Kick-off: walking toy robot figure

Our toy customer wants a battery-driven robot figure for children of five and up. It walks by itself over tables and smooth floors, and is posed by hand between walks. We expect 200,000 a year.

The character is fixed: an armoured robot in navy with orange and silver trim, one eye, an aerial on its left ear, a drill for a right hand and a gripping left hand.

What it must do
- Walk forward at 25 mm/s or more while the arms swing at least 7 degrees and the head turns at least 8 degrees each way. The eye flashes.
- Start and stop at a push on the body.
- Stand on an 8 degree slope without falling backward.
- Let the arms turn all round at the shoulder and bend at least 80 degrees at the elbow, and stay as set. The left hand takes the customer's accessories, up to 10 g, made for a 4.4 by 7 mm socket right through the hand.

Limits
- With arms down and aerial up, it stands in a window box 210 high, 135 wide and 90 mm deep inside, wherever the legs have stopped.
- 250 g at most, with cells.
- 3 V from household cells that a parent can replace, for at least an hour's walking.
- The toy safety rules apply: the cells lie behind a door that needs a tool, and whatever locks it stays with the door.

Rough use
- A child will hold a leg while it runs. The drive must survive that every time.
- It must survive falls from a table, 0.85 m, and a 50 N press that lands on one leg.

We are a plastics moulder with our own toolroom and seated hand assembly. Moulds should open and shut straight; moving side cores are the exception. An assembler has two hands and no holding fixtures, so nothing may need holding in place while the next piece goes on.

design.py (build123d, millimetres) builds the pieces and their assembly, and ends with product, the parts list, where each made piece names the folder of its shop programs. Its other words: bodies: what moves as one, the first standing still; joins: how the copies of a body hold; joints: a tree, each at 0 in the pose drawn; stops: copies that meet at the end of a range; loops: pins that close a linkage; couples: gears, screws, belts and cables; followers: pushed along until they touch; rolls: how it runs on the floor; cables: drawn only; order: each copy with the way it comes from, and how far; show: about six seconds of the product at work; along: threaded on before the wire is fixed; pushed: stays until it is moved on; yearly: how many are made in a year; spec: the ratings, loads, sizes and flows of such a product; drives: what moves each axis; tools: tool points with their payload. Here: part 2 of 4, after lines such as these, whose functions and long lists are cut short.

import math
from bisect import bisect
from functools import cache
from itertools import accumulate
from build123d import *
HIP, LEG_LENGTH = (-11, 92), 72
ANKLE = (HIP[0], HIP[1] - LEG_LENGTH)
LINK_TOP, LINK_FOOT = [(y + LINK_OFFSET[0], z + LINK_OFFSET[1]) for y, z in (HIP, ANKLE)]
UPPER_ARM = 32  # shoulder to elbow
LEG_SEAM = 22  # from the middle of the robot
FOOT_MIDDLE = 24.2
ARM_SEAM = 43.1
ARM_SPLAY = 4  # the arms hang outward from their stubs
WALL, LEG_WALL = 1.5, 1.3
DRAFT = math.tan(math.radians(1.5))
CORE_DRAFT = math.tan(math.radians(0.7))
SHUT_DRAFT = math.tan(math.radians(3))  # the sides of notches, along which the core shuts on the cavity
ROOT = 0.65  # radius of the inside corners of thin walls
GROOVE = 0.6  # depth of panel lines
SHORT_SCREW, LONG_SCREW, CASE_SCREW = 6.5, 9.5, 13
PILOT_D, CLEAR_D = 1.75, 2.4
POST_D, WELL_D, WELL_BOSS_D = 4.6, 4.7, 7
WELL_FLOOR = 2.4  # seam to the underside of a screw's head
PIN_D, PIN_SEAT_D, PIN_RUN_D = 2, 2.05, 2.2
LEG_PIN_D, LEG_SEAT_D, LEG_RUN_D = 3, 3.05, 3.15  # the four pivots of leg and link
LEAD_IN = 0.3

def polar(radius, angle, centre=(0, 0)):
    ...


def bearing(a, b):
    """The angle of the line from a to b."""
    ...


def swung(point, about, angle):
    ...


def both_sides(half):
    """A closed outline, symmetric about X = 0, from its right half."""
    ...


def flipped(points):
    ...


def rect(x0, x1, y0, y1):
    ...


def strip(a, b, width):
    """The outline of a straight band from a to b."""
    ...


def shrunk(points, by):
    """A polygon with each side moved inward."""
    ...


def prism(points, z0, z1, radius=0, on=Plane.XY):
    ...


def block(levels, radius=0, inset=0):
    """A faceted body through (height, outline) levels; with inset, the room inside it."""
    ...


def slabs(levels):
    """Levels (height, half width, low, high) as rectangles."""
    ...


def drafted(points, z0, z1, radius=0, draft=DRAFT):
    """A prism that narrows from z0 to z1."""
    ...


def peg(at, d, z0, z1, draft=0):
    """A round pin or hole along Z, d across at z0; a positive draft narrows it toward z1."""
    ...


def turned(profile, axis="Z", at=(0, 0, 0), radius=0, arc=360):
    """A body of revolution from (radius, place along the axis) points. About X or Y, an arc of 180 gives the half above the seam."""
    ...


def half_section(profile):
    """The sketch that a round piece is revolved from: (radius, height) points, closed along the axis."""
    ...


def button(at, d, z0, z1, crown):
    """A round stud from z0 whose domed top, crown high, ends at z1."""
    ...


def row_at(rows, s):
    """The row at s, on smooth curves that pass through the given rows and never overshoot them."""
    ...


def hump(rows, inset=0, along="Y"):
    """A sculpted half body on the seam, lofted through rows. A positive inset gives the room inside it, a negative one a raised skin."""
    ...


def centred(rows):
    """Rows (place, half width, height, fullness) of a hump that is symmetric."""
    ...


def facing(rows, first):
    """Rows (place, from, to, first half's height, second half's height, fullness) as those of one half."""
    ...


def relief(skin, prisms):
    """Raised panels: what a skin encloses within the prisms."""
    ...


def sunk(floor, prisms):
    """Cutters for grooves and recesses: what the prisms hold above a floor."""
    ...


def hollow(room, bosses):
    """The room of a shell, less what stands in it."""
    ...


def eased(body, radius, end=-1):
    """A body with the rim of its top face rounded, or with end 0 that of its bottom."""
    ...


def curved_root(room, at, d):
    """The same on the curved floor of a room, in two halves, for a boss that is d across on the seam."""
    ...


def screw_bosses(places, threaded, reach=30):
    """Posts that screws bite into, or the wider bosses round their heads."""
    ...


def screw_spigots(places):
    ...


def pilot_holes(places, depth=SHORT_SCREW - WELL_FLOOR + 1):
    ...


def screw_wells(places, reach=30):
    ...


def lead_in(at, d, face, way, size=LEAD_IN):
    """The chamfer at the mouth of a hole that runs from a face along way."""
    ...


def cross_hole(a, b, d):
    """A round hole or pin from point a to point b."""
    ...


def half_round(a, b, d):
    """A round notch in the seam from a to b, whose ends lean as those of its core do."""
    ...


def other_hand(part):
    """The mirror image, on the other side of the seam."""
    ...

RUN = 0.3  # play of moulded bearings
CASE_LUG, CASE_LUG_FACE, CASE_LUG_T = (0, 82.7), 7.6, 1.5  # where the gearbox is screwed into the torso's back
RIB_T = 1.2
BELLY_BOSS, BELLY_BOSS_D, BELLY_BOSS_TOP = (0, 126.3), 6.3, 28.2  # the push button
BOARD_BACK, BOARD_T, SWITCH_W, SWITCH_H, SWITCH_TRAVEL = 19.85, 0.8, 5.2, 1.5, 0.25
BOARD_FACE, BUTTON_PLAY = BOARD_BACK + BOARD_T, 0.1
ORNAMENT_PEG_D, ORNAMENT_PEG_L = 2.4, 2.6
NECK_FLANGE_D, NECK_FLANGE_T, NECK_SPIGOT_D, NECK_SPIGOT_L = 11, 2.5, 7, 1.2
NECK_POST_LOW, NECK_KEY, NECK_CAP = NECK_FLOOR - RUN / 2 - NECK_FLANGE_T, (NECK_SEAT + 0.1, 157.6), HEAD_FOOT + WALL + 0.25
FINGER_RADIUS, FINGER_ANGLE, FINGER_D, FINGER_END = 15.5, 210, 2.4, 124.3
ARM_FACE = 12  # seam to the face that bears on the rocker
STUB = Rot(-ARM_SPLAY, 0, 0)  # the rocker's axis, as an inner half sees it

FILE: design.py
ARM_SPIGOT_D, ARM_FACE_T, ARM_FACE_D = 9, 3, 14.5  # the face is thick where the rocker and its hub hold it
ELBOW = (0, -UPPER_ARM)
CHEEK_D, CHEEK_FACE, TONGUE_D, TONGUE_T, PIVOT_D = 12.2, 6.5, 11, 2.4, 5
ARM_END = 5.6  # the elbow's axis to the end of the upper arm, which stops the tongue both ways
ELBOW_WELL = 4.4  # seam to the head of the elbow's screw
ARM_SCREW = [(0, -16)]
# O-rings of 50 Shore A hold the poses, with about 60 N mm at a shoulder and 50 at an elbow
O_RING_CORD, SHOULDER_RING_ROOM, ELBOW_RING_D, ELBOW_RING_ROOM, RING_GROOVE = 1.5, 1.3, 6, 1.25, (5.9, 9.8)
FORK_PLAY = 0.2

# Right shoulder: armour levels (height, half depth, lower edge, upper edge) and the disc on its front and back.
ARMOUR_OUT = ((0, 10.5, -11, 12.8), (7.5, 10.2, -10.4, 11.8), (11.5, 9.5, -5, 10.5), (15.6, 8, -3.4, 8.8))
ARMOUR_IN = ((0, 10.5, -11, 12.8), (ARM_FACE + 2, 9.8, -9.6, 12.3))
ARMOUR_DISC = ((3, 15.6), (6.3, 15.2), (8.9, 14.5), (9.4, 13), (11.3, 12.3), (11.9, 9))
ARMOUR_DISC_DROP = 1
ARMOUR_RIBS = (-0.6, 1.6, 3.8, 6)
LADDER, LADDER_RUNGS = ((0, -15.5, -2), (9.8, -15.2, -2.3), (12.3, -7, -2.5)), (-13.5, -11, -8.5)
# Arm rows: height, front, back, outer half's height, inner half's height, fullness.
RIGHT_ARM = ((ELBOW[1] + ARM_END, -6, 6, 6.3, 7.2, 2.8), (-24.6, -6.8, 6.8, 7, 8.2, 2.8), (-18, -8.6, 8.6, 8, 10.2, 2.8),
             (-9.5, -9.6, 9.6, 8.7, 11.4, 2.8), (-4, -9.6, 9.6, 8.7, 11.2, 2.8))

# Left shoulder: drum profiles (radius, height), the skins of its panels, and the ribs of the arm.
DRUM_OUT = ((13, 0), (12.5, 4.8), (11, 5.5), (10.2, 8), (7.4, 11), (3.8, 12.7))
DRUM_IN = ((13, 0), (12.8, 8), (11.9, 9.6), (10.3, 9.9), (10, ARM_FACE + 2))
DRUM_BAND = ((13.8, 0), (13.5, 4.6), (11.9, 5.4), (11.2, 8.5), (8.3, 11.9), (4, 13.9))
DRUM_BAND_IN = ((13.8, 0), (13.6, 7))
DRUM_PANEL_H, DRUM_PANELS = 4.2, ((28, 68), (112, 152), (202, 232), (308, 338))
LEFT_ARM = ((ELBOW[1] + ARM_END, -5.8, 5.8, 5.8, 7.4, 2.4), (-24.6, -6.6, 6.6, 6.3, 9.4, 2.4), (-21, -7.4, 7.4, 6.2, 10.2, 2.4),
            (-8, -7.8, 7.8, 6.2, 11, 2.4))
LEFT_ARM_RIBS = ((-26, -22.2, 0.7), (-21.9, -17.8, 1.2), (-16.8, -10.8, 1.3))
LEFT_FIN = ((0, 4, -20), (8.4, 3.3, -19.6), (9.6, 2.8, -12))

# Right forearm and drill.
CUFF = ((11.8, -27.6), (12.4, -26.8), (12.4, -23.4), (11.8, -22.9), (12.4, -22.4), (12.4, -18.9), (11.8, -18.4), (12.4, -17.9), (12.4, -14.6),
        (10.7, -13.2), (9.7, -9.6), (7.3, -7.1))
CUFF_MOUTH = CUFF[0][1]
CUFF_SCREW = [(0, -15.5)]
DRILL_STEPS = ((-1.7, 10.5, 10.5, 10.2), (10.5, 19.5, 8.1, 7.75), (19.5, 27.5, 6.45, 6.15))  # from, to, radius over the ribs at each end
DRILL_RIBS, DRILL_RIB_W, DRILL_RIB_H = 6, (2.6, 2.2), 0.85
DRILL_TIP_D, DRILL_L = 7.4, 37.5
DRILL_FLANGE_D, DRILL_FLANGE_T, DRILL_FLANGE_FLATS = 22.4, 1.3, 21
DRILL_GATE_ROOM = (0.6, 1.6)  # depth and half width of the pockets in the cuff for the gate on the flange's flat

# Left forearm: levels (height, half depth, wrist end, elbow end), guard and fist.
WRIST = -30
GAUNTLET_OUT = ((0, 8.7, WRIST, -7.8), (7, 8.4, WRIST + 0.2, -8), (9.4, 7.4, WRIST + 0.3, -8.1))
GAUNTLET_IN = ((0, 8, WRIST, -7.8), (3.4, 7.8, WRIST + 0.1, -7.9), (5.8, 6.6, WRIST + 0.4, -8))
GAUNTLET_SWELL = ((2, 7.7, -23, -8), (6, 7.3, -19, -8.1), (8.7, 5, -16.5, -8.6))
GAUNTLET_PANEL = (-25, -17, 1.2)
GAUNTLET_SCREW = [(0, -14.2)]
GAUNTLET_RIBS = (-3.6, 0, 3.6)
GUARD = ((-38, 4.5, 2.6, 3), (-36, 6.2, 3, 3), (-29, 7.4, 3, 3), (-9, 7.4, 2.4, 3), (-5, 5, 2, 2.6), (0.5, 1.2, 1.3, 2.2))
GUARD_PEGS = [(0, -21), (0, -25.5)]
WRIST_NECK, WRIST_FLANGE = (3, 2.3), (4.8, 3.8)  # half sizes
HAND_BACK = ((0, 7.6, -17, -0.3), (3.8, 7.4, -16.3, -0.6), (8.6, 7, -13.6, -8), (9.5, 6.6, -12.2, -9))
HAND_PALM = ((0, 7.6, -17, -0.3), (3.6, 7.4, -15.6, -0.7), (5.2, 7.1, -14.4, -3), (7.2, 6.5, -12.4, -9.5))
FINGERS, FINGER_GROOVE = 4, 1.3
THUMB = ((-0.4, -8.6, -11.8, -5.2), (-4.4, -8.5, -11.7, -5.4), (-5.6, -7.6, -11.5, -6))
THUMB_JOINT = [(-9, -7.9), (-7.9, -7.3), (-9, -6.7)]
SOCKET = (-12, -5, -0.8, 3.6)


def round_inset(profile, inset):
    """The room of a profile that rises from the seam."""
    (r0, z0), (_, top) = profile[0], profile[-1]
    return [(r0 - inset, z0), *[(r, z) for r, z in shrunk([(r0, z0 - 9), *profile[1:], (-9, top), (-9, z0 - 9)], inset)[1:-2]]]


def arm_body(rows, outer, inset):
    return hump(facing(rows[1:] if inset else rows, outer), inset)


def beyond_arm_face(inset):
    return STUB * peg((0, 0), 70, ARM_FACE - inset, 20)


@cache
def right_arm_form(outer, inset=0):
    disc = [(r - inset, depth - inset) for r, depth in (ARMOUR_DISC[2::2] if inset else ARMOUR_DISC)]
    with BuildPart() as form:
        add(block(slabs(ARMOUR_OUT if outer else ARMOUR_IN), 2, inset))
        add(turned([*[(r, -depth) for r, depth in disc], *disc[::-1]], "X", (0, -ARMOUR_DISC_DROP, 0), arc=180))
        add(arm_body(RIGHT_ARM, outer, inset))
        if outer:
            add(block([(z, rect(-3.2 + z * DRAFT, 3.2 - z * DRAFT, low, high)) for z, low, high in LADDER], 0.8, inset))
        else:
            add(beyond_arm_face(inset), mode=Mode.SUBTRACT)
    return form.part


@cache
def left_arm_form(outer, inset=0):
    drum = DRUM_OUT if outer else DRUM_IN
    with BuildPart() as form:
        add(turned(round_inset(drum, inset) if inset else drum))
        add(arm_body(LEFT_ARM, outer, inset))
        if outer:
            add(block([(z, rect(-half, half, low, -5 - z * DRAFT)) for z, half, low in LEFT_FIN], 0.8, inset))
        else:
            add(beyond_arm_face(inset), mode=Mode.SUBTRACT)
    return form.part


def stub_hole():
    return peg((0, (ARM_FACE - ARM_FACE_T / 2) * math.sin(math.radians(ARM_SPLAY))), ARM_SPIGOT_D + 0.4, ARM_FACE - ARM_FACE_T - 1, ARM_FACE + 1)


def upper_arm_shell(skin, room, outer):
    """Hollows one half of an upper arm, and gives it its elbow cheek and fastenings. The elbow's screw draws the inner cheek tight on the pivot."""
    face = TONGUE_T + FORK_PLAY * (not outer)
    pads = [] if outer else [STUB * peg((0, 0), ARM_FACE_D, ARM_FACE - ARM_FACE_T, ARM_FACE, -0.3)]
    with BuildPart() as shell:
        add(skin)
        add(turned([(CHEEK_D / 2, face), (CHEEK_D / 2 - 0.1, CHEEK_FACE - 0.5), (CHEEK_D / 2 - 0.6, CHEEK_FACE)], at=(*ELBOW, 0)))
        add(drafted(rect(-4, 4, ELBOW[1], ELBOW[1] + ARM_END + 1), face, 4.6))
        add(hollow(room, [*screw_bosses(ARM_SCREW, outer), *pads]), mode=Mode.SUBTRACT)
        add(peg(ELBOW, 9, CHEEK_FACE - 0.4, CHEEK_FACE + 0.01) - peg(ELBOW, 7.6, 0, 9), mode=Mode.SUBTRACT)
        if outer:
            add([*screw_spigots(ARM_SCREW), peg(ELBOW, PIVOT_D, TONGUE_T, -TONGUE_T - FORK_PLAY, CORE_DRAFT)])
            add([*pilot_holes(ARM_SCREW), peg(ELBOW, PILOT_D + 0.05, -TONGUE_T - FORK_PLAY, LONG_SCREW - ELBOW_WELL + 0.6, CORE_DRAFT)],
                mode=Mode.SUBTRACT)
        else:
            add([*screw_wells(ARM_SCREW), peg(ELBOW, CLEAR_D, 0, CHEEK_FACE), peg(ELBOW, WELL_D, ELBOW_WELL, CHEEK_FACE + 1)], mode=Mode.SUBTRACT)
            add([stub_hole(), peg(ELBOW, RING_GROOVE[1], TONGUE_T, TONGUE_T + ELBOW_RING_ROOM) - peg(ELBOW, RING_GROOVE[0], 0, CHEEK_FACE)],
                mode=Mode.SUBTRACT)
    return shell.part


def make_right_upper_arm_outer():
    top = ARMOUR_OUT[-1][0]
    with BuildPart() as skin:
        add(right_arm_form(True))
        add([drafted(rect(-7, 7, y - 0.6, y + 0.6), top - 0.3, top + 0.8, 0.4, 0.1) for y in ARMOUR_RIBS])
        add([drafted(rect(-2.6, 2.6, y - 0.7, y + 0.7), 9.2, 11.2 + 0.3 * (y - LADDER_RUNGS[0]), 0.4) for y in LADDER_RUNGS])
    return other_hand(upper_arm_shell(skin.part, right_arm_form(True, WALL), True))


def make_right_upper_arm_inner():
    return upper_arm_shell(right_arm_form(False), right_arm_form(False, WALL), False)


def left_arm_skin(outer):
    band, rows, high = turned(DRUM_BAND if outer else DRUM_BAND_IN), facing(LEFT_ARM, outer), DRUM_PANEL_H + 2 * (not outer)
    with BuildPart() as skin:
        add(left_arm_form(outer))
        add(relief(band, [prism([polar(11, a), polar(15, a), polar(15, b), polar(11, b)], 0, high) for a, b in DRUM_PANELS]))
        add(relief(band, [drafted(rect(-15, 15, -3.4, 4), 0, 17 if outer else high), drafted(rect(-2.8, 2.8, 6, 15), 0, 10.2 if outer else high)]))
        for low, high, rise in LEFT_ARM_RIBS:
            stations = [(row_at(rows, low + t * (high - low)), grow)
                        for t, grow in ((0, -0.4), (0.18, 0.7 * rise), (0.5, rise), (0.82, 0.7 * rise), (1, -0.4))]
            add(hump(tuple((y, front - grow, back + grow, tall + grow, full) for (y, front, back, tall, full), grow in stations)))
        if outer:
            add([prism(rect(-3.4, 3.4, y - 0.4, y + 0.4), DRUM_BAND[-1][1] - 0.6, 18) for y in (-1.2, 1.6)], mode=Mode.SUBTRACT)
    return skin.part


def make_left_upper_arm_outer():
    return upper_arm_shell(left_arm_skin(True), left_arm_form(True, WALL), True)


def make_left_upper_arm_inner():
    return other_hand(upper_arm_shell(left_arm_skin(False), left_arm_form(False, WALL), False))


def tongue():
    """Half of the forearm's tongue. Its heel stops the straight elbow, its front edge the bent one."""
    with BuildPart() as half:
        with BuildSketch():
            Circle(TONGUE_D / 2)
            Polygon((-ARM_END, 0), (-ARM_END, -8.8), (ARM_END, -8.8), (ARM_END, ARM_END), (0, ARM_END), align=None)
            Circle(PIVOT_D / 2 + 0.1, mode=Mode.SUBTRACT)
        extrude(amount=TONGUE_T)
    return half.part


@cache
def cuff_form(inset=0):
    return turned([(12.1 - inset, CUFF_MOUTH + inset), (12.2 - inset, -14.8), (9.6 - inset, -10.2),
                   (7.7 - inset, CUFF[-1][1] - inset)] if inset else CUFF, "Y", arc=180)


def cuff_mouth():
    return half_round((0, CUFF_MOUTH - 1), (0, CUFF_MOUTH + WALL + 0.9), 2 * DRILL_STEPS[0][2] + 0.3)


def cuff_shell(outer):
    seat = CUFF_MOUTH - DRILL_STEPS[0][0]
    flange = turned([(DRILL_FLANGE_D / 2 + 0.1, seat - 0.02), (DRILL_FLANGE_D / 2 + 0.1, seat + DRILL_FLANGE_T + 0.02)], "Y", arc=180)
    rib = cross_hole((0, seat - 1, 0), (0, seat + DRILL_FLANGE_T + 1.3, 0), 26) - cross_hole((0, seat - 2, 0), (0, seat + 4, 0), 18.4)
    flats, pockets = [drafted(rect(-DRILL_FLANGE_FLATS / 2 - play, DRILL_FLANGE_FLATS / 2 + play, -30, -20), 0, high, 0, CORE_DRAFT)
                      for play, high in ((0.1, 12), DRILL_GATE_ROOM)]
    with BuildPart() as shell:
        add([cuff_form(), tongue()])
        add(hollow(cuff_form(WALL), [rib, *screw_bosses(CUFF_SCREW, outer)]), mode=Mode.SUBTRACT)
        add([flange & (flats + pockets), cuff_mouth()], mode=Mode.SUBTRACT)
        if outer:
            add(screw_spigots(CUFF_SCREW))
        add(pilot_holes(CUFF_SCREW, 9.5) if outer else screw_wells(CUFF_SCREW), mode=Mode.SUBTRACT)
    return shell.part


def make_right_forearm_outer():
    return other_hand(cuff_shell(True))


def make_right_forearm_inner():
    return cuff_shell(False)


def drill_section(radius, turn, width):
    """A hexagon with a square rib on each corner."""
    corner = [(radius - DRILL_RIB_H, -width / 2), (radius, 0.2 - width / 2), (radius, width / 2 - 0.2), (radius - DRILL_RIB_H, width / 2)]
    return [polar(math.hypot(x, y), turn + k * 360 / DRILL_RIBS + bearing((0, 0), (x, y))) for k in range(DRILL_RIBS) for x, y in corner]


def drill_core(grown=0):
    """The hollow of the drill, which follows its steps."""
    steps = [(0.82 * r - 1.8 + grown, z - WALL + grown) for z0, z1, r0, r1 in DRILL_STEPS for r, z in ((r0, z0), (r1, z1))]
    return turned([*steps, (DRILL_TIP_D / 2 - 1.5 + grown, steps[-1][1]), (DRILL_TIP_D / 2 - 1.7 + grown, DRILL_L - 2.2 + grown)])


def make_drill():
    seat = DRILL_STEPS[0][0]
    with BuildPart() as drill:
        with BuildSketch(Plane.XY.offset(seat)):
            Circle(DRILL_FLANGE_D / 2)
            Rectangle(DRILL_FLANGE_FLATS, DRILL_FLANGE_D + 1, mode=Mode.INTERSECT)
        extrude(amount=-DRILL_FLANGE_T)
        for k, (z0, z1, r0, r1) in enumerate(DRILL_STEPS):
            add(block([(z, drill_section(r, k * 180 / DRILL_RIBS, width)) for z, r, width in zip((z0, z1), (r0, r1), DRILL_RIB_W)]))
        add(peg((0, 0), DRILL_TIP_D, DRILL_STEPS[-1][1], DRILL_L, DRAFT))
        fillet(drill.edges().group_by(Axis.Z)[-1], 2.4)
        add(drill_core(), mode=Mode.SUBTRACT)
    return drill.part


@cache
def gauntlet_form(outer, inset=0):
    return block(slabs(GAUNTLET_OUT), 1.5, inset) if outer else block(slabs(GAUNTLET_IN), 1.5, inset) + block(slabs(GAUNTLET_SWELL), 2.5, inset)


def wrist_notch():
    return prism(rect(-WRIST_NECK[0] - 0.05, WRIST_NECK[0] + 0.05, WRIST - 1, WRIST + WALL + 0.5), -1, WRIST_NECK[1] + 0.05)


def gauntlet_shell(outer):
    low, high, rise = GAUNTLET_PANEL
    front = -GAUNTLET_OUT[0][1]
    with BuildPart() as shell:
        add([gauntlet_form(outer), tongue()])
        if outer:  # the raised panel runs to the seam
            add(block([(z, [(front + 1.4, low - 0.6), (front + 1.4, high + 2), (front - rise + back, high), (front - rise + back, low)])
                       for z, back in ((0, 0), (6, 0.2), (7.6, 1.2))]))
        else:
            add([block([(4, rect(x - 1.4, x + 1.4, WRIST + 0.7, -17)), (7.2, rect(x - 1, x + 1, WRIST + 1.2, -17.2))], 0.6) for x in GAUNTLET_RIBS])
        add(hollow(gauntlet_form(outer, WALL), screw_bosses(GAUNTLET_SCREW, outer)), mode=Mode.SUBTRACT)
        if outer:
            add(screw_spigots(GAUNTLET_SCREW))
            add([peg(at, ORNAMENT_PEG_D + 0.1, 6, 12) for at in GUARD_PEGS], mode=Mode.SUBTRACT)
        add([wrist_notch(), *(pilot_holes(GAUNTLET_SCREW, 7.5) if outer else screw_wells(GAUNTLET_SCREW))], mode=Mode.SUBTRACT)
    return shell.part


def make_left_forearm_outer():
    return gauntlet_shell(True)


def make_left_forearm_inner():
    return other_hand(gauntlet_shell(False))


def make_forearm_guard():  # overhangs elbow and fist, so it is a moulding of its own
    with BuildPart() as guard:
        add(hump(centred(GUARD)))
        with BuildSketch():
            with Locations(*GUARD_PEGS):
                Circle(ORNAMENT_PEG_D / 2)
        extrude(amount=-ORNAMENT_PEG_L)
    return guard.part


def fist_socket():
    y0, y1, z0, z1 = SOCKET
    return Rot(0, 90, 0) * prism(rect(-z1, -z0, y0, y1), -11, 11, 0.3)  # no draft: the soft fist stretches off its core


def make_fist():
    def knuckles(half, tips, wrist):
        ends = [(half * (2 * (k + t) / FINGERS - 1), tips + FINGER_GROOVE * (t == 1)) for k in range(FINGERS) for t in (0.24, 0.76, 1)]
        return [(-half, tips + FINGER_GROOVE), *ends, (half, wrist), (-half, wrist)]

    with BuildPart() as fist:
        add(drafted(rect(-WRIST_NECK[0], WRIST_NECK[0], -1, WALL + 0.8), 0, WRIST_NECK[1]))
        add(drafted(rect(-WRIST_FLANGE[0], WRIST_FLANGE[0], WALL + 0.25, WALL + 1.8), 0, WRIST_FLANGE[1], 0.4))
        mirror(about=Plane.XY)
        add([block([(side * z, knuckles(*level)) for z, *level in levels], 0.6) for side, levels in ((1, HAND_BACK), (-1, HAND_PALM))])
        add(block([(z, rect(top, -5, y0, y1)) for z, top, y0, y1 in THUMB], 0.8))
        add([fist_socket(), drafted(THUMB_JOINT, -7, 0, 0, CORE_DRAFT)], mode=Mode.SUBTRACT)
    return fist.part


# ======== Legs: drawn plumb ========

# Rows: height, front, back, outer half's height, inner half's height
THIGH = ((57, -12, 8.9, 6.5, 7, 2.6), (66, -13, 9.1, 7.8, 9.3, 2.6), (76, -14.7, 9.5, 8.3, 10, 2.7), (87, -17.8, 10.2, 8.2, 10, 2.8),
         (95, -17.5, 9.8, 7.6, 8.9, 2.6),
         (100, -15, 7.3, 6, 4.8, 2.4), (103, -11.5, 4, 3.8, 2.2, 2.2), (104.8, -7, -1, 1.6, 0.8, 2))
SHIN = ((8, -24.6, 14, 17.9, 15, 3.5), (21, -24.3, 14, 17.8, 15, 3.5), (30, -23.3, 14, 16.3, 14.2, 3.2), (38, -21.2, 12.8, 13.7, 12.5, 2.8),
        (46, -19.2, 11.9, 11.9, 11, 2.6),
        (56, -16.3, 12.4, 11, 11, 2.6), (62, -14.3, 11.3, 10, 10, 2.5), (66, -11, 8, 6.5, 6.5, 2.4))
CALF = ((45.5, -7, 4, 11.5, 11.5, 3.5), (48, -8.8, 6.3, 13.3, 13.3, 3.5), (55, -9.8, 8, 13.9, 13.9, 3.2), (61, -8.8, 7, 12.8, 12.8, 3),
        (64.5, -5, 3.5, 9, 9, 2.6))
KNEE_PAD = ((64, -5, 3, 1, 8, 3), (66.5, -7, 5, 1, 11.5, 3), (70, -8, 6, 1, 12.8, 3), (74, -7, 5.5, 1, 11.8, 3), (78, -5, 3, 1, 8, 3))
SKIRT_EDGE = [(-32, 4), (-32, 32), (-23.5, 30.4), (-20.2, 28), (-16.8, 20.7), (-10, 13.6), (-4, 12), (5.8, 12.6), (10, 20), (13, 23.5), (22, 24.5),
              (22, 4)]
THIGH_PANEL = [(0, 74), (3.3, 74), (3.6, 79), (6, 85.5), (6.2, 91), (5.4, 95.6), (1.6, 103.6), (0, 103.6)]  # seen from the front: from the seam, height
THIGH_LINE, PANEL_RISE = 95.6, 0.7
THIGH_DISC, THIGH_MIDDLE = ((11.2, 2), (11, 7.7), (10.2, 8.6), (6, 9.2)), (-4, 89)  # the leg lever's screw goes in through the disc's middle
# The leg lever's hub and post plug into pads on the inner half
LEG_FACE, LEVER_HUB_D, LEVER_HUB_L, LEVER_POST_D, LEVER_POST_L, LEVER_PAD_WALL = 10.2, 6.2, 3, 5.6, 8.6, 1.3
HIP_PIN_L, LINK_SLEEVE_D, LEG_STOP = 54, 5.4, 7  # the link's sleeve stands out through a slot, whose ends stop leg and foot
SHIN_STEPS, SHIN_STEP_W, SHIN_STEP_RISE = (30.5, 36, 41.5, 47), 4.8, 1.3
ANKLE_BUMPS = (((2, 33), 12, 17.9, 16.7), ((2, 21.5), 11, 20, 17.2))  # place, size, outer half's height, inner half's height
BUMP_CROWN = 2.6
ANKLE_PLATE = [(-15.5, 26), (-9, 22.5), (-5.5, 28), (-5.5, 44.5), (-9.5, 44.5), (-10.5, 39), (-15, 35.5)]
GREAVE = [(0, 47.4), (5, 47.4), (8.2, 52), (9.6, 60), (0, 60)]  # seen from the front
ANKLE_VENT = [(-14, 27.5), (-9.5, 25), (-8.5, 31), (-10.5, 35.5), (-13.6, 33.6)]
ANKLE_PIN_L, ANKLE_BOSS_GAP = 28, 11.3  # the leg's halves shut the pin in
LEG_SCREWS = [(-2.5, 70), (-5, 51)]
# The knee guards are part of the leg's halves. Their places are (along, ahead of) a line that leans back from their lower edge.
KNEE_FOOT, KNEE_LEAN, KNEE_L, KNEE_FLAT, KNEE_ROOT = (-19.7, 47), 8, 28, 4.1, -11
KNEE_FACE = {"right": ((0, 2.4), (2, 3.5), (8, 4.6), (17, 5.8), (22.6, 7.2), (KNEE_L, 3.4)),
             "left": ((0, 2.4), (2, 3.6), (7, 4.9), (16, 6.4), (22.6, 6.6), (KNEE_L, 3.4))}
KNEE_SIDE, KNEE_HALF = ((9, 0.8), (10, 1.6), (12, 2.2), (17, 2.8), (22.4, 3), (KNEE_L - 0.8, 1.2)), {"right": 6.8, "left": 7.3}
KNEE_KNOB, KNEE_KNOB_DISH = ((23.8, 1.1), 8.2, 8.8), (5.6, 2.6)  # place, size, half length; the ring in its end
KNEE_ROLLS = {"right": (((8, 3.9), 5.6, 7.2), ((16.3, 5.1), 5.6, 7.4)), "left": ()}
LEFT_KNEE_RIB, LEFT_KNEE_RIB_W = ((6.2, 3.8), (6.8, 5.8), (16, 7.4), (22.6, 7.5), (24.2, 4.6)), 3.1

KNEE_LINES, KNEE_LINE_D = ((23.7, 3.9), (25.1, 4.1), (26.5, 4.3)), 1.1  # place and half length of the ribs on top


def on_knee(along, ahead):
    return polar(-ahead, -KNEE_LEAN, polar(along, 90 - KNEE_LEAN, KNEE_FOOT))


def knee_outline(face, less=0):
    """A side view of the guard, closed inside the leg."""
    return shrunk([on_knee(*at) for at in (*face, (face[-1][0], KNEE_ROOT), (face[0][0], KNEE_ROOT))], less)


def knee_roll(at, d, half, inset):
    """A roll across the guard; with inset, its hollow, and the way from there into the leg."""
    if inset:
        return [peg(on_knee(*at), d - 2 * inset, 0, half - GROOVE - inset, CORE_DRAFT),
                drafted(strip(on_knee(*at), on_knee(at[0], -4), d - 2 * inset - 0.3), 0, KNEE_FLAT + 1 - inset, 0, CORE_DRAFT)]
    return [turned([(d / 2, 0), (d / 2 - DRAFT * half, half - 0.5), (d / 2 - 0.6, half)], at=(*on_knee(*at), 0))]


@cache
def leg_form(hand, outer, inset=0):
    guard = [(0, knee_outline(KNEE_FACE[hand])), (KNEE_FLAT - 0.7 * inset, knee_outline(KNEE_FACE[hand], 0.15)),
             (KNEE_HALF[hand], knee_outline(KNEE_SIDE, 0.3))]
    with BuildPart() as form:
        add([hump(facing(rows, outer), inset) for rows in (THIGH, SHIN, CALF)])
        add(block(guard, 0, inset))
        add([part for roll in (KNEE_KNOB, *KNEE_ROLLS[hand]) for part in knee_roll(*roll, inset)])
        if not outer:
            add(hump(facing(KNEE_PAD, outer), inset))
    return form.part


def knee_relief(hand):
    """The ribs on top of a guard, and the raised band down the left one."""
    (low, high), top = KNEE_FACE[hand][-2:], lambda along: on_knee(along, high[1] + (low[1] - high[1]) * (high[0] - along) / (high[0] - low[0]) - 0.1)
    lines = [button(top(along), KNEE_LINE_D, 0, half, 0.3) for along, half in KNEE_LINES]
    return lines + [drafted([on_knee(*at) for at in (*LEFT_KNEE_RIB, (16, 5.4))], 0, LEFT_KNEE_RIB_W, 0, 0.1)] * (hand == "left")


def skirt_opening():
    return drafted(SKIRT_EDGE, -1, 24, 2, CORE_DRAFT)


def sleeve_slot():
    """The way of the link's sleeve through the inner half."""
    with BuildSketch(Plane.XY.offset(LEG_FACE + 1)) as slot:
        SlotArc(Edge.make_three_point_arc(*[swung(LINK_TOP, HIP, angle) for angle in (-LEG_STOP, 0, LEG_STOP)]), LINK_SLEEVE_D + 0.5)
    return Solid.extrude(slot.sketch.face(), (0, 0, -LEG_FACE))


def ankle_bumps(outer):
    return [(at, d, out_top if outer else in_top) for at, d, out_top, in_top in ANKLE_BUMPS]


def foot_offset(outer):
    """How far the foot's middle lies beyond the leg's seam, as one half sees it."""
    return (FOOT_MIDDLE - LEG_SEAM) * (1 if outer else -1)


def shin_steps(rows):
    """The outline of the stepped band down the shin."""
    front = lambda y, rise: (row_at(rows, y)[1] - rise, y)
    treads = [point for low, high in zip(SHIN_STEPS, SHIN_STEPS[1:])
              for point in (front(low + 0.2, SHIN_STEP_RISE), front(high - 1.1, SHIN_STEP_RISE), front(high - 0.7, 0.3), front(high - 0.1, 0.3))]
    return [*treads, front(SHIN_STEPS[-1] - 0.1, -4), front(SHIN_STEPS[0] + 0.2, -4)]


def leg_skin(hand, outer):
    thigh, shin = facing(THIGH, outer), facing(SHIN, outer)
    knob, knob_end, (ring_d, stud_d) = on_knee(*KNEE_KNOB[0]), KNEE_KNOB[2], KNEE_KNOB_DISH
    from_front = Plane((0, 0, 0), x_dir=(0, 0, -1), z_dir=(1, 0, 0))
    with BuildPart() as skin:
        add(leg_form(hand, outer))
        add(knee_relief(hand))
        add(peg(knob, ring_d, knob_end - GROOVE, knob_end + 1, -0.3) - peg(knob, stud_d, 0, knob_end + 2), mode=Mode.SUBTRACT)
        for rows, points in ((thigh, THIGH_PANEL), (shin, GREAVE)):
            add(relief(hump(rows, -PANEL_RISE), [prism(flipped(points), -30, THIGH_MIDDLE[0] - 3, on=from_front)]))
        add(sunk(hump(thigh, 0.15), [drafted(rect(-25, THIGH_MIDDLE[0] - 6, THIGH_LINE - 0.3, THIGH_LINE + 0.4), 12, -1)]), mode=Mode.SUBTRACT)
        add(drafted(shin_steps(shin), 0, SHIN_STEP_W + foot_offset(outer) / 2))
        add(relief(hump(shin, -PANEL_RISE), [prism(ANKLE_PLATE, 5, 25, 1) - prism(ANKLE_VENT, 5, 25, 0.6)]))
        for (x, y), d, top in ankle_bumps(outer):
            slit = prism(rect(x - d, x + d, y - 0.4, y + 0.4), top - BUMP_CROWN + 0.1, top + 1)
            add(button((x, y), d, 6, top, BUMP_CROWN) - sunk(button((x, y), d - 0.8, 6, top - GROOVE, BUMP_CROWN), [slit]))
        if outer:
            add(turned(THIGH_DISC, at=(*THIGH_MIDDLE, 0)))
        else:
            add([peg(at, d + 2 * LEVER_PAD_WALL + 0.3, 4, LEG_FACE, DRAFT) for at, d, _ in lever_plugs()])
    return skin.part


def lever_plugs():
    return (HIP, LEVER_HUB_D, LEVER_HUB_L), (THIGH_MIDDLE, LEVER_POST_D, LEVER_POST_L)


def lever_socket(at, d, length, grown=0):
    return peg(at, d + 0.1 + 2 * grown, LEG_FACE + 0.5, LEG_FACE - length - 0.1 - grown, CORE_DRAFT)


def leg_shell(hand, outer):
    """One half of a leg, on the side of the seam where the left leg's outer half lies."""
    rooms = [leg_form(hand, outer, LEG_WALL), *[peg(at, d - 2 * WALL, 5, top - BUMP_CROWN - 0.3, DRAFT) for at, d, top in ankle_bumps(outer)]]
    ankle_face, pin_end = foot_offset(outer) + ANKLE_BOSS_GAP, HIP_PIN_L / 2 + 0.2 - LEG_SEAM
    bosses = [*screw_bosses(LEG_SCREWS, outer), peg(ANKLE, LEG_PIN_D + 3, ankle_face, 25, -DRAFT)]
    if outer:
        bosses += [*screw_bosses([THIGH_MIDDLE], False), peg(HIP, LEG_PIN_D + 2 * WALL, 0, 15, -CORE_DRAFT),
                   drafted(strip(HIP, THIGH_MIDDLE, 4), 15, 0.5, 0, CORE_DRAFT)]
    else:
        bosses += [peg(at, d + 2 * LEVER_PAD_WALL, max(LEG_FACE - length - 2, 0), 15, -CORE_DRAFT) for at, d, length in lever_plugs()]
        hollow_bosses = [*[(at, WELL_BOSS_D) for at in LEG_SCREWS], (THIGH_MIDDLE, LEVER_POST_D + 2 * LEVER_PAD_WALL)]
        bosses += [half for at, d in hollow_bosses for half in curved_root(rooms[0], at, d)]
    with BuildPart() as shell:
        add(leg_skin(hand, outer))
        add(hollow(rooms, bosses), mode=Mode.SUBTRACT)
        add([skirt_opening(), peg(ANKLE, LEG_SEAT_D, 5, foot_offset(outer) + ANKLE_PIN_L / 2 + 0.1), lead_in(ANKLE, LEG_SEAT_D, ankle_face, 1)],
            mode=Mode.SUBTRACT)
        if outer:
            add(screw_spigots(LEG_SCREWS))
            add([*pilot_holes(LEG_SCREWS, 7), peg(THIGH_MIDDLE, CLEAR_D, 0, WELL_FLOOR + 1), peg(THIGH_MIDDLE, WELL_D, WELL_FLOOR, 15, -CORE_DRAFT),
                 peg(HIP, LEG_RUN_D, 0, pin_end), lead_in(HIP, LEG_RUN_D, 0, 1, 0.5)], mode=Mode.SUBTRACT)
        else:
            add([*screw_wells(LEG_SCREWS), sleeve_slot(), peg(HIP, LEG_PIN_D + 0.6, 0, LEG_FACE), peg(THIGH_MIDDLE, CLEAR_D, 0, LEG_FACE),
                 *[lever_socket(*plug) for plug in lever_plugs()]], mode=Mode.SUBTRACT)
    return shell.part


def make_left_leg_outer():
    return leg_shell("left", True)


def make_right_leg_outer():
    return other_hand(leg_shell("right", True))


def make_left_leg_inner():
    return other_hand(leg_shell("left", False))


def make_right_leg_inner():
    return leg_shell("right", False)


# ======== Feet: drawn upright about their middle, on the floor ========

SOLE_LOW, SOLE_TOP, SOLE_RIM, SOLE_RIM_W = 2.2, 3.5, 5.6, 1.4
# The plan of the upper at three heights.
FOOT_PLAN = ((SOLE_TOP, [(10.2, -43.2), (13.3, -36), (16, -21), (15.8, -3), (14.6, 12), (9, 18.9)]),
             (10, [(9, -41.6), (12.3, -35.3), (14.6, -21), (12.6, -3), (11.6, 11), (8, 18)]),
             (31, [(6, -36.5), (8.8, -32), (8.3, -21), (4.8, -3), (4.5, 8), (3, 13)]))
FOOT_CORNER = 5
HEEL_SKID, SKID_GAP = (-5, 5, 18.6, 20.2), 0.4  # catches the robot when it rocks back on its rollers
# Roof rows: place, height of the flat ridge, its half width, fall of the facets beside it.
FOOT_ROOF = ((-46, 7.2, 3.7, 0.04), (-35.5, 17.4, 3.7, 0.12), (-24, 26, 3.7, 0.48), (-17, 27.6, 3.7, 0.55), (-2, 26, 3.7, 0.5), (8, 20.5, 3.7, 0.4),
             (21, 12, 3.7, 0.2))
TOE_CAP = [(14, -47), (18, -31.5), (11.6, -29), (3.9, -35)]
TOE_PANEL = [(5.1, -41.8), (3.1, -37)]
FOOT_SLOT_X, FOOT_SLOT = 2.1, (-33.8, -28.6)
FOOT_SCREWS = [(0, -16.8), (0, -5)]
FOOT_WELL_FLOOR, FOOT_POST_FOOT = 4.3, 5.8
FOOT_PIN_L, FOOT_PIN_SHIFT = 26, 0.8  # it lies midway between the walls of the leg's skirt
LINK_T, LINK_W, LINK_EYE_D = 3, 4, 5.8
# Ratchet rollers
ROLLERS, TYRE_D, ROLLER_D, ROLLER_L, AXLE_L = (-29.5, 5.5), 10, 6.6, 18, 22
AXLE_HEIGHT = TYRE_D / 2
RATCHET_TEETH, RATCHET_D, RATCHET_ROOT_D, RATCHET_W, RATCHET_FIRST = 12, 8.6, 6.8, 2.8, 78
TYRE_W, TYRE_RIBS, TREAD, TYRE_STRETCH = 7.4, 3, 0.5, 0.3
PAWL_PIVOT, PAWL_W, PAWL_HUB_D, PAWL_PEG_L = (7.6, 4.2), 2.2, 3.4, 6
PAWL = [(0.98, 3.34), (3.2, 3.55), (6.6, 3), (7.6, 5.6), (1.2, 4.5)]  # from the roller's axis
PAWL_LIFT, PAWL_STOP = 14, (2.4, 3.8)  # a tooth lifts the pawl 8 degrees; a rib from the roof stops it at this angle


def foot_roof(lowered):
    sections = [Wire.make_polygon([(x, y, z) for x, z in both_sides([(22, -5), (22, high - lowered - fall * (22 - ridge)), (ridge, high - lowered)])])
                for y, high, ridge, fall in FOOT_ROOF]
    return Solid.make_loft(sections, ruled=True)


def foot_walls(inset=0):
    return block([(z, both_sides(half)) for z, half in FOOT_PLAN], FOOT_CORNER, inset)


def foot_form(inset=0):
    return foot_walls(inset) & foot_roof(1.25 * inset)


def foot_pin_cores(side):
    """The cores of the holes for the ankle pin and the link's pin, in one wall."""
    return [cross_hole((side * 4.5, *at), (side * 40, *at), d) for at, d in ((ANKLE, LEG_RUN_D), (LINK_FOOT, LEG_SEAT_D))]


def link_slot():
    half = LINK_EYE_D / 2 + 0.5
    return drafted(rect(-LINK_T / 2 - 0.25, LINK_T / 2 + 0.25, LINK_FOOT[0] - half, LINK_FOOT[0] + half), 17, 30, 0.5, CORE_DRAFT)


def pawl_stop(axle):
    """The rib that the lifted pawl's back meets."""
    (y0, z0), (y1, z1) = [swung(at, PAWL_PIVOT, -PAWL_LIFT) for at in (PAWL[-1], PAWL[-2])]
    low = AXLE_HEIGHT + z0 + (z1 - z0) * (PAWL_STOP[0] - y0) / (y1 - y0)
    return drafted(rect(-PAWL_W / 2, PAWL_W / 2, *[axle + y for y in PAWL_STOP]), low, 30, 0, -CORE_DRAFT)


def make_foot():
    cradle = ROLLER_L / 2 + 0.3
    keepers = [drafted(rect(*sorted((side * x0, side * x1)), y - 1.4, y + 1.4), low, 30, 0, -CORE_DRAFT) for side in (-1, 1) for axle in ROLLERS
               for x0, x1, y, low in
               ((cradle, 17, axle, AXLE_HEIGHT + PIN_D / 2 + 0.05),
                (PAWL_W / 2 + 0.5, PAWL_W / 2 + 1.7, axle + PAWL_PIVOT[0], AXLE_HEIGHT + PAWL_PIVOT[1] + PIN_D / 2 + 0.25))]
    with BuildPart() as foot:
        add(foot_form())
        add(relief(foot_walls() & foot_roof(-0.9), [prism(both_sides(TOE_CAP), 8, 30)]))
        add(sunk(foot_roof(0.1), [prism(both_sides(TOE_PANEL), 8, 30, 0.3)]), mode=Mode.SUBTRACT)
        add(sunk(foot_roof(0.7), [prism(rect(x - 0.55, x + 0.55, *FOOT_SLOT), 8, 30, 0.4) for x in (-FOOT_SLOT_X, FOOT_SLOT_X)]), mode=Mode.SUBTRACT)
        add(hollow(foot_form(WALL), [*keepers, *map(pawl_stop, ROLLERS), *[peg(at, POST_D, FOOT_POST_FOOT, 30, -CORE_DRAFT) for at in FOOT_SCREWS]]),
            mode=Mode.SUBTRACT)
        add([link_slot(), *foot_pin_cores(-1), *foot_pin_cores(1), *[peg(at, PILOT_D + 0.08, FOOT_POST_FOOT, 15, CORE_DRAFT) for at in FOOT_SCREWS]],
            mode=Mode.SUBTRACT)
    return foot.part


def make_sole():
    plan = both_sides(FOOT_PLAN[0][1])
    cradle = ROLLER_L / 2 + 0.2
    with BuildPart() as sole:
        add(block([(z, shrunk(plan, -grown)) for z, grown in ((SOLE_LOW, SOLE_RIM_W + 0.2), (SOLE_RIM - 0.6, SOLE_RIM_W + 0.1),
                                                              (SOLE_RIM, SOLE_RIM_W - 0.3))], FOOT_CORNER + SOLE_RIM_W))
        add(prism(shrunk(plan, -0.15), SOLE_TOP, SOLE_RIM + 1, FOOT_CORNER), mode=Mode.SUBTRACT)
        add(drafted(rect(*HEEL_SKID), SOLE_LOW, SKID_GAP, 0.6))
        for axle in ROLLERS:
            pawl, pawl_height = axle + PAWL_PIVOT[0], AXLE_HEIGHT + PAWL_PIVOT[1]
            for side in (-1, 1):
                add(drafted(rect(*sorted((side * cradle, side * (AXLE_L / 2 + 1.05))), axle - 2.1, axle + 2.1), SOLE_TOP, AXLE_HEIGHT + PIN_D / 2))
                add(drafted(rect(*sorted((side * (PAWL_W / 2 + 0.15), side * PAWL_PEG_L / 2)), pawl - 2.2, pawl + 2.2), SOLE_TOP,
                            pawl_height + PIN_D / 2, 0, CORE_DRAFT))
            for y, z, d, half in ((axle, AXLE_HEIGHT, PIN_D + 0.04, AXLE_L / 2 + 0.1), (pawl, pawl_height, PIN_RUN_D, PAWL_PEG_L)):
                add([cross_hole((-half, y, z), (half, y, z), d), prism(rect(-half, half, y - d / 2, y + d / 2), z, z + 2)], mode=Mode.SUBTRACT)
            add(drafted(rect(-cradle, cradle, axle - TYRE_D / 2 - 0.3, axle + TYRE_D / 2 + 0.3), SOLE_TOP, 0), mode=Mode.SUBTRACT)
        add([peg(at, WELL_BOSS_D + 0.2, SOLE_TOP, FOOT_POST_FOOT, DRAFT) for at in FOOT_SCREWS])
        add([hole for at in FOOT_SCREWS for hole in (peg(at, WELL_D, SOLE_LOW, FOOT_WELL_FLOOR), peg(at, CLEAR_D, SOLE_LOW, FOOT_POST_FOOT))],
            mode=Mode.SUBTRACT)
    return sole.part


def make_roller():
    pitch = 360 / RATCHET_TEETH
    with BuildPart() as roller:
        with BuildSketch():
            Polygon(*[polar(d / 2, RATCHET_FIRST + k * pitch) for k in range(RATCHET_TEETH) for d in (RATCHET_ROOT_D, RATCHET_D)], align=None)
        extrude(amount=RATCHET_W / 2)
        revolve(half_section([(ROLLER_D / 2, RATCHET_W / 2), (ROLLER_D / 2 - 0.1, ROLLER_L / 2 - LEAD_IN), (ROLLER_D / 2 - 0.4, ROLLER_L / 2)]))
        add(peg((0, 0), PIN_RUN_D - 0.05, 0, ROLLER_L / 2, -CORE_DRAFT), mode=Mode.SUBTRACT)
        mirror(about=Plane.XY)
    return roller.part


def make_tyre():
    pitch, crest, root = TYRE_W / TYRE_RIBS, TYRE_D / 2, TYRE_D / 2 - TREAD
    with BuildPart() as tyre:
        revolve(half_section([(root, 0), *[(radius, (k + t) * pitch) for k in range(TYRE_RIBS)
                                           for radius, t in ((crest, 0.28), (crest, 0.72), (root, 1))]]))
        Hole((ROLLER_D - TYRE_STRETCH) / 2)
    return tyre.part


def make_pawl():
    with BuildPart() as pawl:
        with BuildSketch():
            Polygon(*[(x - PAWL_PIVOT[0], y - PAWL_PIVOT[1]) for x, y in PAWL], align=None)
            Circle(PAWL_HUB_D / 2)
        extrude(amount=PAWL_W / 2, both=True)
        Cylinder(PIN_D / 2, PAWL_PEG_L)
    return pawl.part


def make_levelling_link():
    """The left one, hanging from its upper pin. Its sleeve reaches the gearbox, so that it finds the pin in plain view."""
    mouth = LINK_BOSS_FACE + 0.2 - FOOT_MIDDLE
    with BuildPart() as link:
        with BuildSketch():
            Rectangle(LINK_W, LEG_LENGTH, align=(Align.CENTER, Align.MAX))
            with Locations((0, 0), (0, -LEG_LENGTH)):
                Circle(LINK_EYE_D / 2)
        extrude(amount=LINK_T / 2, both=True)
        add(peg((0, 0), LINK_SLEEVE_D, mouth, -LINK_T / 2, -CORE_DRAFT))
        with Locations((0, 0), (0, -LEG_LENGTH)):
            Hole(LEG_RUN_D / 2)
        add([peg((0, 0), LEG_RUN_D, 0, mouth, -CORE_DRAFT), lead_in((0, 0), LEG_RUN_D, mouth, 1, 0.7),
             *[lead_in((0, -LEG_LENGTH), LEG_RUN_D, side * LINK_T / 2, -side) for side in (-1, 1)]], mode=Mode.SUBTRACT)
    return link.part


# ======== Drive ========
# Z runs across the robot, from its middle. All of the drive lies under the shells

MODULE, PINION_TEETH, WHEEL_TEETH, SHIFT, BACKLASH = 0.5, 10, 30, 0.25, 0.05
PINION_ADDENDUM, WHEEL_ADDENDUM, DEDENDUM = 1, 1.15, 1.35  # in modules: contact ratio 1.1 with all of the bearings' play, 0.25
STAGE = WHEEL_TEETH // PINION_TEETH  # four stages give 81:1
CENTRES = MODULE * (PINION_TEETH + WHEEL_TEETH) / 2
MOTOR_AT, MOTOR_FACE = -9.5, 119.5
MOTOR_D, MOTOR_FLATS, MOTOR_L, MOTOR_CAP, MOTOR_TAB_L, MOTOR_SHAFT_L, MOTOR_BOSS_D, MOTOR_BOSS_H = 20.1, 15.1, 25, 5, 3, 9, 6.1, 1.6  # size 130
MOTOR_TAB_AT, MOTOR_FLAT = (5.3, 3), 0.4  # the terminals stand beside one flat
PINION_LOW, PINION_W, PINION_GRIP = 110.9, 4.2, 0.08
CROWN_AXIS = (MOTOR_AT, 105.8)
SECOND_AXIS = polar(CENTRES, -33, CROWN_AXIS)
CRANK_AXIS = (4, 111.5)
THIRD_AXIS = polar(CENTRES, bearing(SECOND_AXIS, CRANK_AXIS) - math.degrees(math.acos(math.dist(SECOND_AXIS, CRANK_AXIS) / 2 / CENTRES)), SECOND_AXIS)
GEAR_AXES = (CROWN_AXIS, SECOND_AXIS, THIRD_AXIS)
GEAR_PIN_L, GEAR_BORE, GEAR_HUB_D = 16, 2.15, 3.8
CROWN_BACK, CROWN_ROOT, CROWN_TIP, CROWN_FACE = -4.6, -3.25, -2.2, (7, 7.8)
CROWN_TOOTH, CROWN_PINION, CROWN_HUB_D = (0.94, 0.24), (4, 6.3), 6.3
WHEEL_W, GEAR_PINION_W, GEAR_HUB_L = 1.9, 3.4, 1.2
GATE_RADIUS, GATE_GROOVE_W, GATE_GROOVE_DEPTH = 2.9, 2.2, 0.5  # the compound gear's gate, and the groove in the gearbox's wall that its vestige runs in
SECOND_FACE, THIRD_FACE = 6.3, 3.8  # the wheels' outer faces
OUTPUT = (-1.2, 1.4)
SHAFT_D, SHAFT_FLAT, SHAFT_L, SHAFT_GRIP = 3, 0.5, 16.6, 0.08  # the crank shaft
CLUTCH_D, CLUTCH_T, CLUTCH_FACE = 8.6, 1.3, 0.2
SPRING_SEAT, CLOSE_RUN = -2, 0.15
CLUTCH_RIDGES, CLUTCH_RIDGE_H, CLUTCH_RIDGE_W, CLUTCH_RIDGE_SPAN = 6, 0.5, 0.5, (2.9, 4.15)
CLUTCH_SPRING_D, CLUTCH_WIRE, CLUTCH_COILS, CLUTCH_SPRING_FREE = 6.3, 0.6, 2.5, 7.8
THROW, CRANK_PIN_D, CRANK_PIN_L = 2.1, 4, 2.5
CRANK_D, CRANK_JOURNAL_D, CRANK_NOSE_D, CRANK_NOSE = 9, 7, 4.8, 4.1
CASE_HALF, CASE_WALL = 7.7, 1.2
CASE_INSIDE = CASE_HALF - CASE_WALL
CLUTCH_SPRING_L = CASE_INSIDE + SPRING_SEAT
CRADLE_HALF, CRADLE_TOP, CASE_FRONT = MOTOR_FLATS / 2 + 1.3, MOTOR_FACE + MOTOR_L + CASE_WALL + 0.15, -19.2
CASE = [(-11, 85.4), (CASE_LUG_FACE, 85.4), (CASE_LUG_FACE, 92.4), (13.3, 93.6), (18.3, 98.8), (18.3, 109), (16.6, 115.2), (7.2, 121.4), (-12, 121.4),
        (CASE_FRONT, 117.8), (CASE_FRONT, 101), (-14.8, 94), (-14.8, 89)]
CRADLE_BACK, CRADLE_SEAT, CASE_SEAT = 6.3, 8.4, 7.3  # the screws' heads are sunk to these seats
CASE_SCREWS = [(-16.1, 114.8), (14.8, 112.3), (3.2, 131)]
CRADLE_WINDOW, CRADLE_WINDOW_LOW, SOCKET_GAP = 3.6, 120.6, 1.6  # half widths, of the opening behind the board and of the way for the eye's leads
PIN_BOSS_D, CASE_PIN_SEAT_D, LINK_BOSS_FACE, PIN_COLLAR_D, PIN_COLLAR_T = 5.8, 3.1, 11.5, 4.4, 1.4
STUB_D, STUB_BORE, STUB_END = 5.2, 2.6, 26  # a loose pilot, which holds the arm until the torso is closed
LEVER_FACE = LEG_SEAM - LEG_FACE
LEVER_T, LEVER_W, LEVER_FOOT_D = 2.4, 10.2, 7.8
LEVER_BACK = LEVER_FACE - LEVER_T
PIN_FACES = {HIP: LEVER_BACK - CLOSE_RUN, LINK_TOP: LINK_BOSS_FACE}
ROCKER_PEG, ROCKER_PEG_D = (0, 123), 2.5
FORK = (polar(FINGER_RADIUS, FINGER_ANGLE)[1], 126.5)
FORK_GAP, FORK_PRONG_D, FORK_END = 2.7, 2.4, 15.9
ROCKER_FACE, ROCKER_T, ROCKER_W, ROCKER_D, ROCKER_SLOT_L = 17, 2, 5.8, 13.4, 2.4
ROCKER_BORES = ((STUB_D + 1.4, STUB_END + 0.2), (4.4, 30.5))
HUB_D, HUB_T, HUB_KEY, HUB_FLATS = 14, 2.8, 1.2, 7
HUB_SCREW_D, HUB_SCREW_HEAD_D, HUB_PILOT_D = 2.9, 5.5, 2.3
ARM_WALL_IN = ARM_SEAM - ARM_FACE + ARM_FACE_T
HUB_FACE = ARM_WALL_IN + SHOULDER_RING_ROOM


def teeth(count):
    """An involute gear's face, with a tooth on +X. Pinions are shifted out and wheels in."""
    shift, addendum = (SHIFT, PINION_ADDENDUM) if count == PINION_TEETH else (-SHIFT, WHEEL_ADDENDUM)
    angle, pitch = math.radians(20), MODULE * count / 2
    base, root, tip = pitch * math.cos(angle), pitch + MODULE * (shift - DEDENDUM), pitch + MODULE * (shift + addendum)
    involute = lambda a: math.tan(a) - a
    thickness = MODULE * (math.pi / 2 + 2 * shift * math.tan(angle)) - BACKLASH
    half = lambda r: math.degrees(thickness / 2 / pitch + involute(angle) - involute(math.acos(min(base / r, 1))))
    low, edges = max(base, root), []
    for k in range(count):
        at = lambda r, side, tooth=k: polar(r, tooth * 360 / count + side * half(r))
        rising, falling = [[at(r, side) for r in (low, (2 * low + tip) / 3, tip)] for side in (-1, 1)]
        gap = [falling[0], at(root, 1), at(root, -1, k + 1), at(low, -1, k + 1)] if low > root else [falling[0], at(low, -1, k + 1)]
        edges += [Edge.make_three_point_arc(*rising), Edge.make_line(rising[2], falling[2]), Edge.make_three_point_arc(*falling[::-1]),
                  *[Edge.make_line(a, b) for a, b in zip(gap, gap[1:])]]
    return Face(Wire(edges))


def flatted(d, flat, turn=0):
    """The section of a shaft with one flat, which faces X or is turned from there."""
    with BuildSketch() as end:
        Circle(d / 2)
        with Locations(polar(d - flat, turn)):
            Rectangle(d, d, rotation=turn, mode=Mode.SUBTRACT)
    return end.sketch


def shaft_bore():
    """Grips the crank shaft. With the flat square to the crank's pin, the two cranks only go on half a turn apart."""
    return flatted(SHAFT_D - SHAFT_GRIP, SHAFT_FLAT, 90)


def make_motor_pinion():
    with BuildPart() as pinion:
        extrude(teeth(PINION_TEETH), PINION_W)
        extrude(flatted(PIN_D - PINION_GRIP, MOTOR_FLAT), PINION_W, mode=Mode.SUBTRACT)
    return pinion.part


def make_crown_gear():
    (inner, outer), (root, tip), (low, high) = CROWN_FACE, CROWN_TOOTH, CROWN_PINION
    tooth = prism([(-root / 2, CROWN_ROOT), (root / 2, CROWN_ROOT), (tip / 2, CROWN_TIP), (-tip / 2, CROWN_TIP)], inner, outer - 0.05, on=Plane.YZ)
    with BuildPart() as gear:
        revolve(half_section([(outer, CROWN_BACK), (outer, CROWN_ROOT), (CROWN_HUB_D / 2 + 0.15, CROWN_ROOT), (CROWN_HUB_D / 2, low)]))
        extrude(Pos(0, 0, low) * teeth(PINION_TEETH), high - low)
        with PolarLocations(0, WHEEL_TEETH):
            add(tooth)
        add(peg((0, 0), GEAR_BORE, high, CROWN_BACK), mode=Mode.SUBTRACT)
    return gear.part


def make_compound_gear():
    """Drawn from its wheel's outer face."""
    with BuildPart() as gear:
        extrude(teeth(WHEEL_TEETH), -WHEEL_W)
        extrude(Pos(0, 0, -WHEEL_W) * teeth(PINION_TEETH), -GEAR_PINION_W)
        with BuildSketch(Plane.XY.offset(-WHEEL_W - GEAR_PINION_W)):
            Circle(GEAR_HUB_D / 2)
        extrude(amount=-GEAR_HUB_L)
        Hole(GEAR_BORE / 2)
    return gear.part


def clutch_ridge(grown=0):
    """A ridge with flanks at 45 degrees, which lifts the output gear against its spring at 55 to 85 N mm."""
    z, high, top = CLUTCH_FACE, CLUTCH_RIDGE_H + grown, CLUTCH_RIDGE_W / 2
    inner, outer = CLUTCH_RIDGE_SPAN
    return prism(both_sides([(top, z - high), (top + high, z), (top + high, z + 0.2)]), inner - 4 * grown, outer + 4 * grown, on=Plane.YZ)


def make_output_gear():
    """Turns and slides on the clutch plate's sleeve, and drives the plate, which lies in its pocket, through its ridges."""
    back, face = OUTPUT
    with BuildPart() as gear:
        extrude(Pos(0, 0, back) * teeth(WHEEL_TEETH), face - back)
        revolve(half_section([(CLUTCH_D / 2, SPRING_SEAT), (CLUTCH_D / 2 + LEAD_IN, back)]))
        add(peg((0, 0), CLUTCH_D + 2 * RUN, CLUTCH_FACE, face, -DRAFT), mode=Mode.SUBTRACT)
        Hole((CRANK_NOSE_D + CLOSE_RUN) / 2)
        with PolarLocations(0, CLUTCH_RIDGES):
            add(clutch_ridge(0.03), mode=Mode.SUBTRACT)
    return gear.part


def make_clutch_plate():
    """Pressed down the shaft until its sleeve meets the right crank's nose, which sets the spring's length."""
    sleeve = CRANK_NOSE_D / 2
    with BuildPart() as plate:
        revolve(half_section([(sleeve - 0.06, -CRANK_NOSE), (sleeve, CLUTCH_FACE), (CLUTCH_D / 2, CLUTCH_FACE), (CLUTCH_D / 2, CLUTCH_FACE + CLUTCH_T)]))
        with PolarLocations(0, CLUTCH_RIDGES):
            add(clutch_ridge())
        extrude(shaft_bore(), CRANK_NOSE, both=True, mode=Mode.SUBTRACT)
    return plate.part


def ring(outer, bore, length):
    with BuildPart() as tube:
        with BuildSketch():
            Circle(outer / 2)
            Circle(bore / 2, mode=Mode.SUBTRACT)
        extrude(amount=length)
    return tube.part


def coil(outer, wire, length):
    """A coil spring's envelope, as fitted."""
    return ring(outer, outer - 2 * wire, length)


def make_clutch_spring():
    return coil(CLUTCH_SPRING_D, CLUTCH_WIRE, CLUTCH_SPRING_L)


def crank_shaft_profile():
    r, end = SHAFT_D / 2, SHAFT_L / 2
    return [(r - LEAD_IN, -end), (r, LEAD_IN - end), (r, end - LEAD_IN), (r - LEAD_IN, end)]


def make_crank_shaft():
    with BuildPart() as shaft:
        revolve(half_section(crank_shaft_profile()))
        extrude(flatted(SHAFT_D, SHAFT_FLAT, 90), SHAFT_L, both=True, mode=Mode.INTERSECT)
    return shaft.part


def make_crank():
    """The left one, with its pin on +X. It is pressed on until the shaft meets the bottom of its bore."""
    web, face = CASE_HALF + CLOSE_RUN, LEVER_BACK - CLOSE_RUN
    with BuildPart() as crank:
        revolve(half_section([(CRANK_NOSE_D / 2, CRANK_NOSE), (CRANK_NOSE_D / 2, CASE_INSIDE), (CRANK_JOURNAL_D / 2, CASE_INSIDE),
                              (CRANK_JOURNAL_D / 2, web), (CRANK_D / 2, web), (CRANK_D / 2, face)]))
        with BuildSketch(Plane.XY.offset(face)):
            with Locations((THROW, 0)):
                Circle(CRANK_PIN_D / 2)
        extrude(amount=CRANK_PIN_L)
        chamfer(crank.edges().group_by(Axis.Z)[-1], LEAD_IN)
        extrude(shaft_bore(), SHAFT_L / 2, mode=Mode.SUBTRACT)
    return crank.part


@cache
def case_form(inset=0):
    """The gear room, and above it the cradle that holds the motor by its flats."""
    grow = MOTOR_D / 2 + 0.05 + CASE_WALL - inset
    low, high = MOTOR_FACE - CASE_WALL - 0.15 + inset, CRADLE_TOP - inset
    top, edge = CRADLE_HALF - inset * 1.3 / CASE_WALL, ROOT + CASE_WALL - inset
    with BuildPart() as cradle:
        add(turned([(grow, low - 1), (grow, high - 1.2), (grow - 1.7 * (not inset), high + 1)], "Y", (MOTOR_AT, 0, 0), arc=180))
        add(prism(rect(MOTOR_AT, 30, low - 1, high + 1), 0, grow + 1))
        add(eased(drafted(rect(-30, CRADLE_BACK - inset, low, high), 0, top, edge + 0.3, CORE_DRAFT), edge), mode=Mode.INTERSECT)
    with BuildPart() as form:
        add(eased(block([(0, CASE), (CASE_HALF, shrunk(CASE, CORE_DRAFT * CASE_HALF))], 3, inset), edge))
        add(cradle.part)
    return form.part


def board_edges():
    """For the lower and the upper edge of the board's bar: its height, the way off the board, and where its clip begins."""
    (stem, _), (corner, low), (_, high) = BOARD[1], BOARD[2], BOARD[-1]
    return (BELLY_BOSS[1] + low, -1, corner + 0.1), (BELLY_BOSS[1] + high, 1, BOARD_CLIP[0])


def board_clips():
    """Two hooked ribs, between which the board's bar slides."""
    back, face, clips = -BOARD_BACK + 0.05, -BOARD_FACE - 0.15, []
    for edge, way, _ in board_edges():
        hook = [(MOTOR_AT - 5, -BOARD_LIP), (MOTOR_AT - 5, RIB_T), (face - 0.9, RIB_T), (face - 0.9, -BOARD_LIP), (face, -BOARD_LIP), (face, 0.05),
                (back, 0.05), (back, -BOARD_LIP)]
        clips.append(drafted([(x, edge + way * y) for x, y in hook], CRADLE_WINDOW, BOARD_CLIP[1], 0, CORE_DRAFT))
    return clips

def case_openings(left):
    """Notches in the seam: the board's room and window, the leads' ways, the neck's socket, the motor's bearing and terminals, and the lug's hole."""
    top, (tab_z, tab_x), front = MOTOR_FACE + MOTOR_L, MOTOR_TAB_AT, -BOARD_BACK - 4
    (_, _, low_clip), (high, _, high_clip) = board_edges()
    notches = [drafted(rect(front, SHUT_DRAFT * reach - BOARD_BACK, *span), 0, reach, 0, SHUT_DRAFT)
               for span, reach in (((CRADLE_WINDOW_LOW, high), low_clip), ((high - BOARD_LIP - 1, CRADLE_TOP + 1), high_clip))]
    notches += [drafted(rect(front, MOTOR_AT - 7, CRADLE_WINDOW_LOW + 0.1, CRADLE_TOP + 2), 0, CRADLE_WINDOW, 0, SHUT_DRAFT),
                drafted(rect(front, MOTOR_AT - 7.2, top - 1.2, CRADLE_TOP + 3), 0, MOTOR_FLATS / 2, 0, SHUT_DRAFT),
                drafted(rect(MOTOR_AT - 8, 0, top - 1, NECK_POST_LOW + 1), 0, SOCKET_GAP, 0, SHUT_DRAFT),
                half_round((0, top - 1), (0, NECK_POST_LOW + 1), NECK_SPIGOT_D + 2 * RUN),
                half_round((MOTOR_AT, top - 1), (MOTOR_AT, top + 3), MOTOR_BOSS_D + 0.1),
                half_round((CASE_LUG_FACE - CASE_LUG_T - 1, CASE_LUG[1]), (CASE_LUG_FACE + 1, CASE_LUG[1]), CLEAR_D)]
    return notches + [drafted(rect(MOTOR_AT - tab_x - 1.4, MOTOR_AT + tab_x + 1.4, top - 1, top + 3), 0, tab_z + 0.8, 0.5, SHUT_DRAFT)] * left
